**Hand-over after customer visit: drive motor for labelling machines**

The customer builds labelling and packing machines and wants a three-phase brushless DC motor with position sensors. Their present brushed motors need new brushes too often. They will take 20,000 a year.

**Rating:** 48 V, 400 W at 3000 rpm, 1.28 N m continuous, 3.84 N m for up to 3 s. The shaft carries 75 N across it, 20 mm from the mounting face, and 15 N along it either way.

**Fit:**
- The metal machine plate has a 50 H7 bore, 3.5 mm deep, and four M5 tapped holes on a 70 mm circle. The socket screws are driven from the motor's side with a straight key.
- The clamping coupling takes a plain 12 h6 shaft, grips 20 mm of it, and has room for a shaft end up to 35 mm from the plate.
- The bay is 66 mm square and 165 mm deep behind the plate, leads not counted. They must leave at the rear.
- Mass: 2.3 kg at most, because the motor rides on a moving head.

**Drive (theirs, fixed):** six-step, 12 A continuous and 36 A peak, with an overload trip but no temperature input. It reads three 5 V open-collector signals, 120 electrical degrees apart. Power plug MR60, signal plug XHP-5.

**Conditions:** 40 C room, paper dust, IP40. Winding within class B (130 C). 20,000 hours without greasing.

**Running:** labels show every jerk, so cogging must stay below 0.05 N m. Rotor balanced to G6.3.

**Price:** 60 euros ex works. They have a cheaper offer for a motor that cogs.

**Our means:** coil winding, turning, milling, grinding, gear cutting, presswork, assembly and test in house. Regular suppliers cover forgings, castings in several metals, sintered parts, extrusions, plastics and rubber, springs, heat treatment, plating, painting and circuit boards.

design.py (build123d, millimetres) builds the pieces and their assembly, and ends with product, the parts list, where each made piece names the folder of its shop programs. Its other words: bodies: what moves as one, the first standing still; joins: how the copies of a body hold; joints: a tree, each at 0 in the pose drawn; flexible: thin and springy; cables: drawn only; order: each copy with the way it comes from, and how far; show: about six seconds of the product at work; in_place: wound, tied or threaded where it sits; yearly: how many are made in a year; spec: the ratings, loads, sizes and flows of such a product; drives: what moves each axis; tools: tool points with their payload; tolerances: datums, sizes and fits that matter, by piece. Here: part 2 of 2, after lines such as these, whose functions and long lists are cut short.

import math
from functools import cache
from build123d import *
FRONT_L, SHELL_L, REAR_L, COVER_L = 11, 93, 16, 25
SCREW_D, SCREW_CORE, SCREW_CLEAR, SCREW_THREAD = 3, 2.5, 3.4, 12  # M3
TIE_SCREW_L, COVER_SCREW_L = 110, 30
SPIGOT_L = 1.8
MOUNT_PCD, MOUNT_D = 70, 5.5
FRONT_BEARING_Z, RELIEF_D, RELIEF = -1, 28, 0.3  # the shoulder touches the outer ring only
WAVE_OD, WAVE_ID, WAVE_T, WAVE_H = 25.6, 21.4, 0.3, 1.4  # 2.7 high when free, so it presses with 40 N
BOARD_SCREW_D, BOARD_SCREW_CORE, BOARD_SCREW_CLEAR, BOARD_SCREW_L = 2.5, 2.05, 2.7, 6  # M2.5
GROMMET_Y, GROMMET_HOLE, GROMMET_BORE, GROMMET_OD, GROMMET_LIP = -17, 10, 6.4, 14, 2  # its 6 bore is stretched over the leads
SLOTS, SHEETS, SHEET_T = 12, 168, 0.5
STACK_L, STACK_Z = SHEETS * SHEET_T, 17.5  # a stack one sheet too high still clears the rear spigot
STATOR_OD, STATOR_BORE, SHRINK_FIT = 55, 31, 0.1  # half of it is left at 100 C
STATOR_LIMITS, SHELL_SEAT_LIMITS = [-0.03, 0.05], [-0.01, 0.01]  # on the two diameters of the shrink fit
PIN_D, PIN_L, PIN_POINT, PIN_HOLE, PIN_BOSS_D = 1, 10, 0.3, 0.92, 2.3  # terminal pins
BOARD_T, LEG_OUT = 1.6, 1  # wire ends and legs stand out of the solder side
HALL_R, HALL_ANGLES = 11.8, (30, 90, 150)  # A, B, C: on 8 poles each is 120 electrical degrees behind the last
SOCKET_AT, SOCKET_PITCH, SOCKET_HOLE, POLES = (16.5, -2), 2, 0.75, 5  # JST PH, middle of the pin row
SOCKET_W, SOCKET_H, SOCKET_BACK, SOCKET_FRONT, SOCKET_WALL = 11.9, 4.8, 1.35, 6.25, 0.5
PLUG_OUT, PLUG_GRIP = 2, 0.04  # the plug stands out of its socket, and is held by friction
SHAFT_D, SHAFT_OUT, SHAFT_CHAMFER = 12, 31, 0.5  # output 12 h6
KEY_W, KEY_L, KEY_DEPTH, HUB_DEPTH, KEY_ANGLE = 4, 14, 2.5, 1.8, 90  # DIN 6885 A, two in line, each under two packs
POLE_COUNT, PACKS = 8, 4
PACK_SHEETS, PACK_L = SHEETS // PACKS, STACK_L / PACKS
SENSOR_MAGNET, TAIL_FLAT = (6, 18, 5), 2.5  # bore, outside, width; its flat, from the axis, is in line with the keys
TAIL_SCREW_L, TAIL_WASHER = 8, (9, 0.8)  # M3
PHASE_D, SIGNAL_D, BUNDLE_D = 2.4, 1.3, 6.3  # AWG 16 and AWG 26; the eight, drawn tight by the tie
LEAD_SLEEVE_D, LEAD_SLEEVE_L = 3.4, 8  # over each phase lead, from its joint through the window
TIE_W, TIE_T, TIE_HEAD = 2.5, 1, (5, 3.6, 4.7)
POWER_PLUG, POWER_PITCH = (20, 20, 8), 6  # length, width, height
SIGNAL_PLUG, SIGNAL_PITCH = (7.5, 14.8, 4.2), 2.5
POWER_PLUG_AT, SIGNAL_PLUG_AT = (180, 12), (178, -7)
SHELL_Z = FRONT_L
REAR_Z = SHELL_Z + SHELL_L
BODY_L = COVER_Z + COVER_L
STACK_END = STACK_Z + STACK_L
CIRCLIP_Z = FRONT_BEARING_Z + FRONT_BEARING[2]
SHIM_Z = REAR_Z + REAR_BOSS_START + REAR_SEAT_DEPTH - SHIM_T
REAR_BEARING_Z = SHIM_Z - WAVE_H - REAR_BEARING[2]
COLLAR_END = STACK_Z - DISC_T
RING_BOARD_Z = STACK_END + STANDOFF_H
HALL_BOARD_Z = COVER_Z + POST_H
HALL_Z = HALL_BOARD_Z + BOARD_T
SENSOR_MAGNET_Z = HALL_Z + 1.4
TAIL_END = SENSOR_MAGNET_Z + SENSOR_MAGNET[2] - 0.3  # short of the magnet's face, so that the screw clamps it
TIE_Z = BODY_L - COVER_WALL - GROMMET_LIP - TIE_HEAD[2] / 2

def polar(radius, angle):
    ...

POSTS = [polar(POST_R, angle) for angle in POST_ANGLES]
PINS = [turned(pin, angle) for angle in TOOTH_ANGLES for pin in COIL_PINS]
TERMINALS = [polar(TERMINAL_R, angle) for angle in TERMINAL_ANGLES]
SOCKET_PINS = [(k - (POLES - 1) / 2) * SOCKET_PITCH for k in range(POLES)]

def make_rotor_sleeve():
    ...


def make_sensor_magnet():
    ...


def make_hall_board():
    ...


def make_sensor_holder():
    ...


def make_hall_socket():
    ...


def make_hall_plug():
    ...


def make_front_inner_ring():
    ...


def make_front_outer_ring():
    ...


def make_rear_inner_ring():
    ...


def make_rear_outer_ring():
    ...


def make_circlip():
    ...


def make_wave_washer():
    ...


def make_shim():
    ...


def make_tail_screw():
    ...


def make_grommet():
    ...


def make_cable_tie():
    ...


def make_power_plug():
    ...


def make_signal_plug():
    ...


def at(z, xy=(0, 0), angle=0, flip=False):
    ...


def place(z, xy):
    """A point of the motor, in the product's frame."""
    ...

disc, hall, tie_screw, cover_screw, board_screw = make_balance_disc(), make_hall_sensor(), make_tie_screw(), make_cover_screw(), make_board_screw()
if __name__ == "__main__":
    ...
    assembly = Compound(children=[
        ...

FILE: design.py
        *[at(z) * disc for z in (COLLAR_END, STACK_END)],  # Balance disc
        at(COLLAR_END) * make_rotor_sleeve(),  # Rotor sleeve-1
        at(SENSOR_MAGNET_Z, angle=KEY_ANGLE) * make_sensor_magnet(),  # Sensor magnet-1
        at(SENSOR_MAGNET_Z + SENSOR_MAGNET[2]) * make_tail_screw(),  # Tail screw-1
        at(FRONT_BEARING_Z) * make_front_inner_ring(),  # Front bearing inner ring-1
        at(FRONT_BEARING_Z) * make_front_outer_ring(),  # Front bearing outer ring-1
        at(CIRCLIP_Z) * make_circlip(),  # Circlip-1
        at(REAR_BEARING_Z) * make_rear_inner_ring(),  # Rear bearing inner ring-1
        at(REAR_BEARING_Z) * make_rear_outer_ring(),  # Rear bearing outer ring-1
        at(SHIM_Z - WAVE_H) * make_wave_washer(),  # Wave washer-1
        at(SHIM_Z) * make_shim(),  # Shim-1
        at(HALL_BOARD_Z) * make_hall_board(),  # Hall board-1
        at(HALL_Z) * make_sensor_holder(),  # Sensor holder-1
        *[at(HALL_Z, polar(HALL_R, angle), angle) * hall for angle in HALL_ANGLES],  # Hall sensor
        at(HALL_Z, SOCKET_AT) * make_hall_socket(),  # Hall socket-1
        at(HALL_Z, SOCKET_AT) * make_hall_plug(),  # Hall plug-1
        *[at(HALL_Z, xy) * board_screw for xy in POSTS],  # Board screw
        at(BODY_L, (0, GROMMET_Y)) * make_grommet(),  # Grommet-1
        at(TIE_Z, (0, GROMMET_Y)) * make_cable_tie(),  # Cable tie-1
        Location((*POWER_PLUG_AT, 0), (0, 0, 180)) * make_power_plug(),  # Power plug-1
        Location((*SIGNAL_PLUG_AT, 0), (0, 0, 180)) * make_signal_plug(),  # Signal plug-1
    ])


# ======== Leads

BACK, FORTH = [1, 0, 0], [-1, 0, 0]
BUNDLE = [((160, -1, 13), (1, -0.2, 0)), ((185, -18, 13), (0.6, -0.8, 0)), ((197, -31, 10), (0.7, -0.7, -0.2)), ((222, -43, 5), (1, 0, -0.1)),
          ((245, -29, 4), (0, 1, 0)), ((230, -15, 4), (-1, 0, 0)), ((212, -15, 4), (-1, 0.1, 0))]


def lead(d, colour, inner, seat, end):
    """A lead from its terminal through the tie and the grommet, where it has its seat in the bundle, to its pole of a plug."""
    points = [*inner, *((place(z, (seat[0], GROMMET_Y + seat[1])), BACK) for z in (TIE_Z - TIE_HEAD[2] / 2, BODY_L + GROMMET_LIP))]
    for middle, heading in BUNDLE:
        left = Vector(-heading[1], heading[0], 0).normalized()
        points.append((list(Vector(middle) + left * seat[0] + Vector(0, 0, seat[1])), list(heading)))
    return {"d": d, "finish": f"{colour} plastic", "through": [["stator", point, way] for point, way in (*points, (end, FORTH))]}


def phase_lead(k, colour):
    inner = [(place(z, TERMINALS[k]), BACK) for z in (RING_BOARD_Z + BOARD_T, RING_BOARD_Z + BOARD_T + LEAD_SLEEVE_L)]
    end = [POWER_PLUG_AT[0], POWER_PLUG_AT[1] + (1 - k) * POWER_PITCH, POWER_PLUG[2] / 2]
    return lead(PHASE_D, colour, inner, polar((BUNDLE_D - PHASE_D) / 2 - 0.05, 128 + 80 * k), end)


def signal_lead(k, colour):
    x, z = SOCKET_AT[0] + SOCKET_PINS[k], HALL_Z + SOCKET_H / 2
    y, bend = SOCKET_AT[1] - SOCKET_FRONT - PLUG_OUT, 3.2 * SIGNAL_D + k * 1.4
    inner = [(place(z, (x, y)), [0, 0, -1]), (place(z, (x - bend, y - bend)), [0, -1, 0])]
    end = [SIGNAL_PLUG_AT[0], SIGNAL_PLUG_AT[1] + (2 - k) * SIGNAL_PITCH, SIGNAL_PLUG[2] / 2]
    seat = polar((BUNDLE_D - SIGNAL_D) / 2 - 0.05, 113 - 34 * k) if k else (0, 0)  # the first lies in the middle of the bundle
    return lead(SIGNAL_D, colour, inner, seat, end)


def copies(name, count):
    return [f"{name}-{k + 1}" for k in range(count)]


def put(names, way, travel):
    return {"put": [names] if isinstance(names, str) else names, "from": way, "travel": travel}


STATOR_SHEETS, ROTOR_SHEETS = copies("Stator lamination", SHEETS), copies("Rotor lamination", SHEETS)
COILS, LINERS, MAGNETS, HALLS = copies("Coil", SLOTS), copies("Slot liner", SLOTS), copies("Magnet", POLE_COUNT * PACKS), copies("Hall sensor", 3)
TERMINAL_PINS, KEYS, DISCS = copies("Terminal pin", len(PINS)), copies("Key", 2), copies("Balance disc", 2)
ROTOR_PACKS = [(ROTOR_SHEETS[k * PACK_SHEETS:][:PACK_SHEETS], MAGNETS[k * POLE_COUNT:][:POLE_COUNT]) for k in range(PACKS)]  # the sheets and magnets of each
FRONT_RINGS, REAR_RINGS = ([f"{end} bearing {side} ring-1" for side in ("inner", "outer")] for end in ("Front", "Rear"))

product = {
    "name": "Brushless DC motor JK60BLS145, 60 mm frame, 48 V 400 W",
    "yearly": 20000,
    "pieces": {
        "Front cap": {"folder": "front_cap", "material": "aluminium A380", "finish": "aluminium", "inside": "black paint"},  # black all over but for the mounting face, the pilot's rim and the seats
        "Shell": {"folder": "shell", "material": "aluminium 6063-T6", "finish": "black paint"},
        "Rear cap": {"folder": "rear_cap", "material": "aluminium A380", "finish": "black paint"},
        "Rear cover": {"folder": "rear_cover", "material": "aluminium A380", "finish": "black paint"},
        "Label": {"folder": "label", "material": "PET", "finish": "#c4c6c8 plastic"},
        "Stator lamination": {"folder": "stator_lamination", "material": "electrical steel M400-50A", "finish": "steel"},
        "Slot liner": {"folder": "slot_liner", "material": "PET", "finish": "white plastic"},
        "Front insulator": {"folder": "front_insulator", "material": "PA6-GF30", "finish": "white plastic"},
        "Rear insulator": {"folder": "rear_insulator", "material": "PA6-GF30", "finish": "white plastic"},
        "Coil": {"folder": "coil", "material": "copper", "finish": "copper", "flexible": True},
        "Connection board": {"folder": "connection_board", "material": "FR4", "finish": "green plastic"},
        "Shaft": {"folder": "shaft", "material": "steel C45", "finish": "bright steel"},
        "Rotor lamination": {"folder": "rotor_lamination", "material": "electrical steel M400-50A", "finish": "steel"},
        "Balance disc": {"folder": "balance_disc", "material": "brass C360", "finish": "brass"},
        "Rotor sleeve": {"folder": "rotor_sleeve", "material": "stainless steel 304", "finish": "stainless steel"},
        "Hall board": {"folder": "hall_board", "material": "FR4", "finish": "green plastic"},
        "Sensor holder": {"folder": "sensor_holder", "material": "PA6-GF30", "finish": "white plastic"},
        "Magnet": {"bought": "arc magnet NdFeB N42SH, R14.7 x R12.2 x 20.9, 40 degrees, nickel plated; north and south alternate round the rotor", "material": "neodymium", "finish": "nickel", "grams": 3.7},
        "Sensor magnet": {"bought": "ring magnet 18 x 6 x 5 with a D bore, bonded NdFeB, 8 poles on the rim, a north pole in line with the flat", "material": "neodymium", "finish": "dark grey paint", "grams": 6.7},
        "Key": {"bought": f"parallel key DIN6885 A {KEY_W} x {KEY_W} x {KEY_L}, steel C45", "material": "steel C45", "finish": "bright steel", "grams": 1.6},
        "Tail screw": {"bought": f"pan head screw with captive large washer, ISO 10644 M3 x {TAIL_SCREW_L}, cross recess", "material": "steel", "finish": "zinc steel", "grams": 1.1,
                       "threads": [{"male": True, "d": SCREW_D, "pitch": 0.5, "from": [0, 0, 0], "to": [0, 0, TAIL_WASHER[1] - TAIL_SCREW_L]}]},
        "Terminal pin": {"bought": f"solder pin for coil formers, {PIN_D} x {PIN_L}, knurled foot, tinned bronze, 5 A", "material": "phosphor bronze", "finish": "tin", "grams": 0.07},
        "Front bearing inner ring": {"bought": "BEARING 6002"},
        "Front bearing outer ring": {"bought": "BEARING 6002"},
        "Rear bearing inner ring": {"bought": "BEARING 6000"},
        "Rear bearing outer ring": {"bought": "BEARING 6000"},
        "Circlip": {"bought": "bore circlip DIN 472 32 x 1.2, groove 33.7 x 1.3", "material": "spring steel", "finish": "blackened spring steel", "grams": 2.3},
        "Wave washer": {"bought": "wave spring washer for bearing 6000, 25.6 x 21.4 x 0.3, 40 N", "material": "spring steel", "finish": "bright steel", "grams": 0.4, "flexible": True},
        "Shim": {"bought": "shim ring 19 x 26 x 0.5, steel, DIN 988", "material": "steel", "finish": "bright steel", "grams": 1},
        "Tie screw": {"bought": f"long pan head screw M3 x {TIE_SCREW_L}, cross recess, 8.8", "material": "steel", "finish": "zinc steel", "grams": 6.4,
                      "threads": [{"male": True, "d": SCREW_D, "pitch": 0.5, "from": [0, 0, 18 - TIE_SCREW_L], "to": [0, 0, -TIE_SCREW_L]}]},
        "Cover screw": {"bought": f"ISO7045 M3x{COVER_SCREW_L}", "finish": "blackened steel"},
        "Board screw": {"bought": f"ISO7045 M2.5x{BOARD_SCREW_L}"},
        "Hall sensor": {"bought": "Hall sensor SS41F, bipolar latch, open collector, 5 V 6 mA, flat TO-92", "material": "epoxy", "finish": "black plastic", "grams": 0.1},
        "Hall socket": {"bought": "board socket JST S5B-PH-K, 5 poles, 2 A, 105 C", "material": "pa66", "finish": "natural white nylon", "grams": 0.4},
        "Hall plug": {"bought": "keyed plug JST PHR-5 with crimp contacts, 5 poles, 2 A, 105 C", "material": "pa66", "finish": "natural white nylon", "grams": 0.4},
        "Grommet": {"bought": "rubber grommet for a 10 mm hole, 10 x 6, 2 mm panel", "material": "rubber", "finish": "black rubber", "grams": 0.7, "flexible": True},
        "Lead sleeve": {"bought": "insulating sleeve, silicone on glass braid, 2.5 bore", "material": "silicone", "finish": "white rubber", "grams": 0.1, "flexible": True},
        "Cable tie": {"bought": "cable tie 2.5 x 100, nylon, 80 N", "material": "pa66", "finish": "natural white nylon", "grams": 0.3, "flexible": True},
        "Power plug": {"bought": "keyed plug MR60, 3 poles, 30 A, 60 A peak: 48 V three-phase supply from the drive", "material": "pa66", "finish": "black plastic", "grams": 6},
        "Signal plug": {"bought": "keyed plug JST XHP-5, 5 poles, 3 A: 5 V DC supply and Hall signals to the drive", "material": "pa66", "finish": "natural white nylon", "grams": 0.6},
    },
    "tolerances": {  # the shrink fit, which carries the stator's torque
        "Stator lamination": {"features": [{"at": [STATOR_OD / 2, 0, SHEET_T / 2], "size": STATOR_LIMITS}]},
        "Shell": {"features": [{"at": [(STATOR_OD - SHRINK_FIT) / 2, 0, SHELL_L / 2], "size": SHELL_SEAT_LIMITS}]},
    },
    "bodies": {
        "stator": ["Shell-1"],
        "rotor": ["Shaft-1", *KEYS, *ROTOR_SHEETS, *MAGNETS, *DISCS, "Rotor sleeve-1", "Sensor magnet-1", "Tail screw-1", FRONT_RINGS[0], REAR_RINGS[0]],
    },
    "joins": [
        *([a, b, "glue"] for sheets in (STATOR_SHEETS, *(sheets for sheets, _ in ROTOR_PACKS)) for a, b in zip(sheets, sheets[1:])),  # bonding varnish
        *([sheet, "Shell-1", "press"] for sheet in STATOR_SHEETS),  # the shell is shrunk on at 200 C
        *([part, "Shaft-1", "glue"] for part in (*ROTOR_SHEETS, *DISCS, *KEYS)),  # retaining compound for 180 C; the keys take the torque
        # The wound stator is dipped in varnish and baked, which also bonds the liners to every sheet
        *([coil, f"{end} insulator-1", "glue"] for coil in COILS for end in ("Front", "Rear")),
        *([coil, LINERS[k - side], "glue"] for k, coil in enumerate(COILS) for side in (0, 1)),
        ["Front insulator-1", STATOR_SHEETS[0], "glue"],
        ["Rear insulator-1", STATOR_SHEETS[-1], "glue"],
        *([pin, "Rear insulator-1", "press"] for pin in TERMINAL_PINS),
        *([pin, part, "solder"] for k, pin in enumerate(TERMINAL_PINS) for part in (COILS[k // 2], "Connection board-1")),
        # The magnets lie in epoxy between the core's ribs, each on 42 sheets; only their ends and the sleeve are listed
        *([a, b, "glue"] for a, b in zip(DISCS[:1] * POLE_COUNT + MAGNETS, MAGNETS + DISCS[1:] * POLE_COUNT)),
        *([part, "Rotor sleeve-1", "glue"] for part in (*MAGNETS, *DISCS)),
        *([inner, "Shaft-1", "press"] for inner in (FRONT_RINGS[0], REAR_RINGS[0])),
        [FRONT_RINGS[0], "Shaft-1", "glue"],  # retaining compound: it holds 4 kN of inward thrust, more than the bearing bears, and lets go at 250 C
        ["Sensor holder-1", "Hall board-1", "glue"],
        *([part, "Hall board-1", "solder"] for part in (*HALLS, "Hall socket-1")),
        *([hall, "Sensor holder-1", "glue"] for hall in HALLS),
        ["Hall plug-1", "Hall socket-1", "press"],  # its contacts and two small detents hold it
        ["Circlip-1", "Front cap-1", "snap"],
        ["Grommet-1", "Rear cover-1", "snap"],
        ["Label-1", "Shell-1", "glue"],
    ],
    "joints": [{"name": "shaft", "type": "hinge", "on": "stator", "moves": "rotor", "at": place(0, (0, 0)), "axis": BACK}],
    # Warm, the air gap gives 1.39 N m at 12 A and 4 N m at 36 A, with 37 V of back EMF at 3000 rpm; cogging is under 0.02 N m.
    # The rating holds on a metal mounting plate, with the winding near 115 C in a 40 C room; the drive limits the peak to 3 s.
    "drives": [{"joint": "shaft", "by": ["Coil-1", "Magnet-1"], "rated": 1.28, "peak": 3.84, "speed": 18000, "brake": False}],  # by all coils and magnets
    "tools": [{"on": "Shaft-1", "at": place(-SHAFT_OUT, (0, 0)), "payload_kg": 7.6}],
    # Power: 48 V from an outside six-step drive, 12 A rated and 36 A peak, through the power plug and three AWG 16 leads (W blue, V green, U yellow)
    #   to the connection board, which joins each phase's four coils in parallel, 3 A to a pin, and makes the star point.
    # Sensors: 5 V, 25 mA from the same drive, through the signal plug and five AWG 26 leads (5 V red, ground black, Hall A yellow, B green, C blue)
    #   to the Hall board's socket; each sensor's open collector goes to a Hall input of the drive.
    # The motor has no brake or fan. The fuse, the overload trip and the stop button belong to the drive.
    "cables": [*(phase_lead(k, colour) for k, colour in enumerate(("blue", "green", "yellow"))),
               *(signal_lead(k, colour) for k, colour in enumerate(("red", "black", "yellow", "green", "blue")))],
    "order": [
        {"group": "pinned insulator", "steps": [{"put": ["Rear insulator-1"]}, put(TERMINAL_PINS, BACK, 5)]},
        *({"group": f"rotor pack {k + 1}", "steps": [  # stacked on a keyed mandrel and baked
            {"put": sheets[:1]},
            *(put(sheet, BACK, 1) for sheet in sheets[1:]),
            put(magnets, BACK, PACK_L + 2)]} for k, (sheets, magnets) in enumerate(ROTOR_PACKS)),
        {"group": "magnet rotor", "steps": [
            {"put": ["Shaft-1"]},
            put(DISCS[0], BACK, TAIL_END - COLLAR_END + 2),
            put(KEYS, [0, 0, 1], 10),
            *(put(f"@rotor pack {k + 1}", BACK, TAIL_END - STACK_Z - k * PACK_L + 2) for k in range(PACKS)),
            put(DISCS[1], BACK, 40),  # the stack cures clamped against the collar
            put("Rotor sleeve-1", BACK, 125),  # then the rotor is magnetised, with a north pole in line with the tail's flat, and balanced
            put(REAR_RINGS, BACK, 30)]},
        {"group": "drive end", "steps": [
            {"put": ["Front cap-1"]},
            put(FRONT_RINGS, BACK, 20),
            put("Circlip-1", BACK, 10),
            put("@magnet rotor", BACK, 50)]},  # a thin tube backs the inner ring through the cap's hole
        {"group": "rear bracket", "steps": [{"put": ["Rear cap-1"]}, put("Shim-1", FORTH, 25), put("Wave washer-1", FORTH, 25)]},
        {"group": "sensor board", "steps": [
            {"put": ["Hall board-1"]},
            put(["Sensor holder-1", "Hall socket-1"], BACK, 10),
            put(HALLS, BACK, 12)]},
        {"group": "cover", "steps": [{"put": ["Rear cover-1"]}, put("Grommet-1", BACK, 10)]},
        {"put": STATOR_SHEETS[:1]},
        *(put(sheet, BACK, 1) for sheet in STATOR_SHEETS[1:]),
        put(LINERS, BACK, STACK_L + 2),
        put("Front insulator-1", FORTH, 3),
        put("@pinned insulator", BACK, 3),
        {"put": COILS, "in_place": "wound"},  # the needle wraps each end on its pin; a dip in solder strips and joins them
        put("Connection board-1", BACK, 4),  # with the phase leads already soldered in, trimmed and checked
        put(copies("Lead sleeve", 3), BACK, 15),
        put("Shell-1", FORTH, SHELL_L),  # hot, over the stator, which stands on a mandrel that is keyed in a slot's mouth
        put("@drive end", FORTH, TAIL_END - SHELL_Z + 1),
        put("@rear bracket", BACK, TAIL_END - REAR_Z + SPIGOT_L + 1),
        *(put(f"Tie screw-{k}", FORTH, TIE_SCREW_L + 5) for k in (1, 3, 2, 4)),  # crosswise to 0.6 N m; every screw gets medium thread locker
        put("@sensor board", BACK, 20),
        put(copies("Board screw", 3), BACK, 20),
        put("Sensor magnet-1", BACK, 15),
        put("Tail screw-1", BACK, 15),
        put("Hall plug-1", [0, 0, -1], 7),  # the test stand spins the shaft and turns the board until sensor A switches with the back EMF from U to V; then its screws are tightened
        put("Cable tie-1", BACK, 10),
        put("@cover", BACK, 30),
        put(copies("Cover screw", 4), BACK, COVER_SCREW_L + 5),
        put("Label-1", [0, 0, 1], 10),
        put(["Power plug-1", "Signal plug-1"], [0, 0, 1], 30),  # fitted last, since neither passes the grommet
    ],
    "show": [{"move": {"shaft": 90}, "seconds": 1}, {"move": {"shaft": 1440}, "seconds": 3, "steady": True}, {"move": {"shaft": 720}, "seconds": 2, "steady": True}],
    "spec": {
        "grams": 2050,
        "volts": 48,
        "watts": 400,
        "ip": 40,
        "mates": [["Front cap-1", f"PCD {MOUNT_PCD}"]],
        "loads": [{"on": "Shaft-1", "newtons": 75, "way": [0, 0, -1], "at": place(-20, (0, 0))},
                  {"on": "Shaft-1", "newtons": 15, "way": BACK, "at": place(-SHAFT_OUT, (0, 0))},
                  {"joint": "shaft", "newton_metres": 3.84}],
    },
}
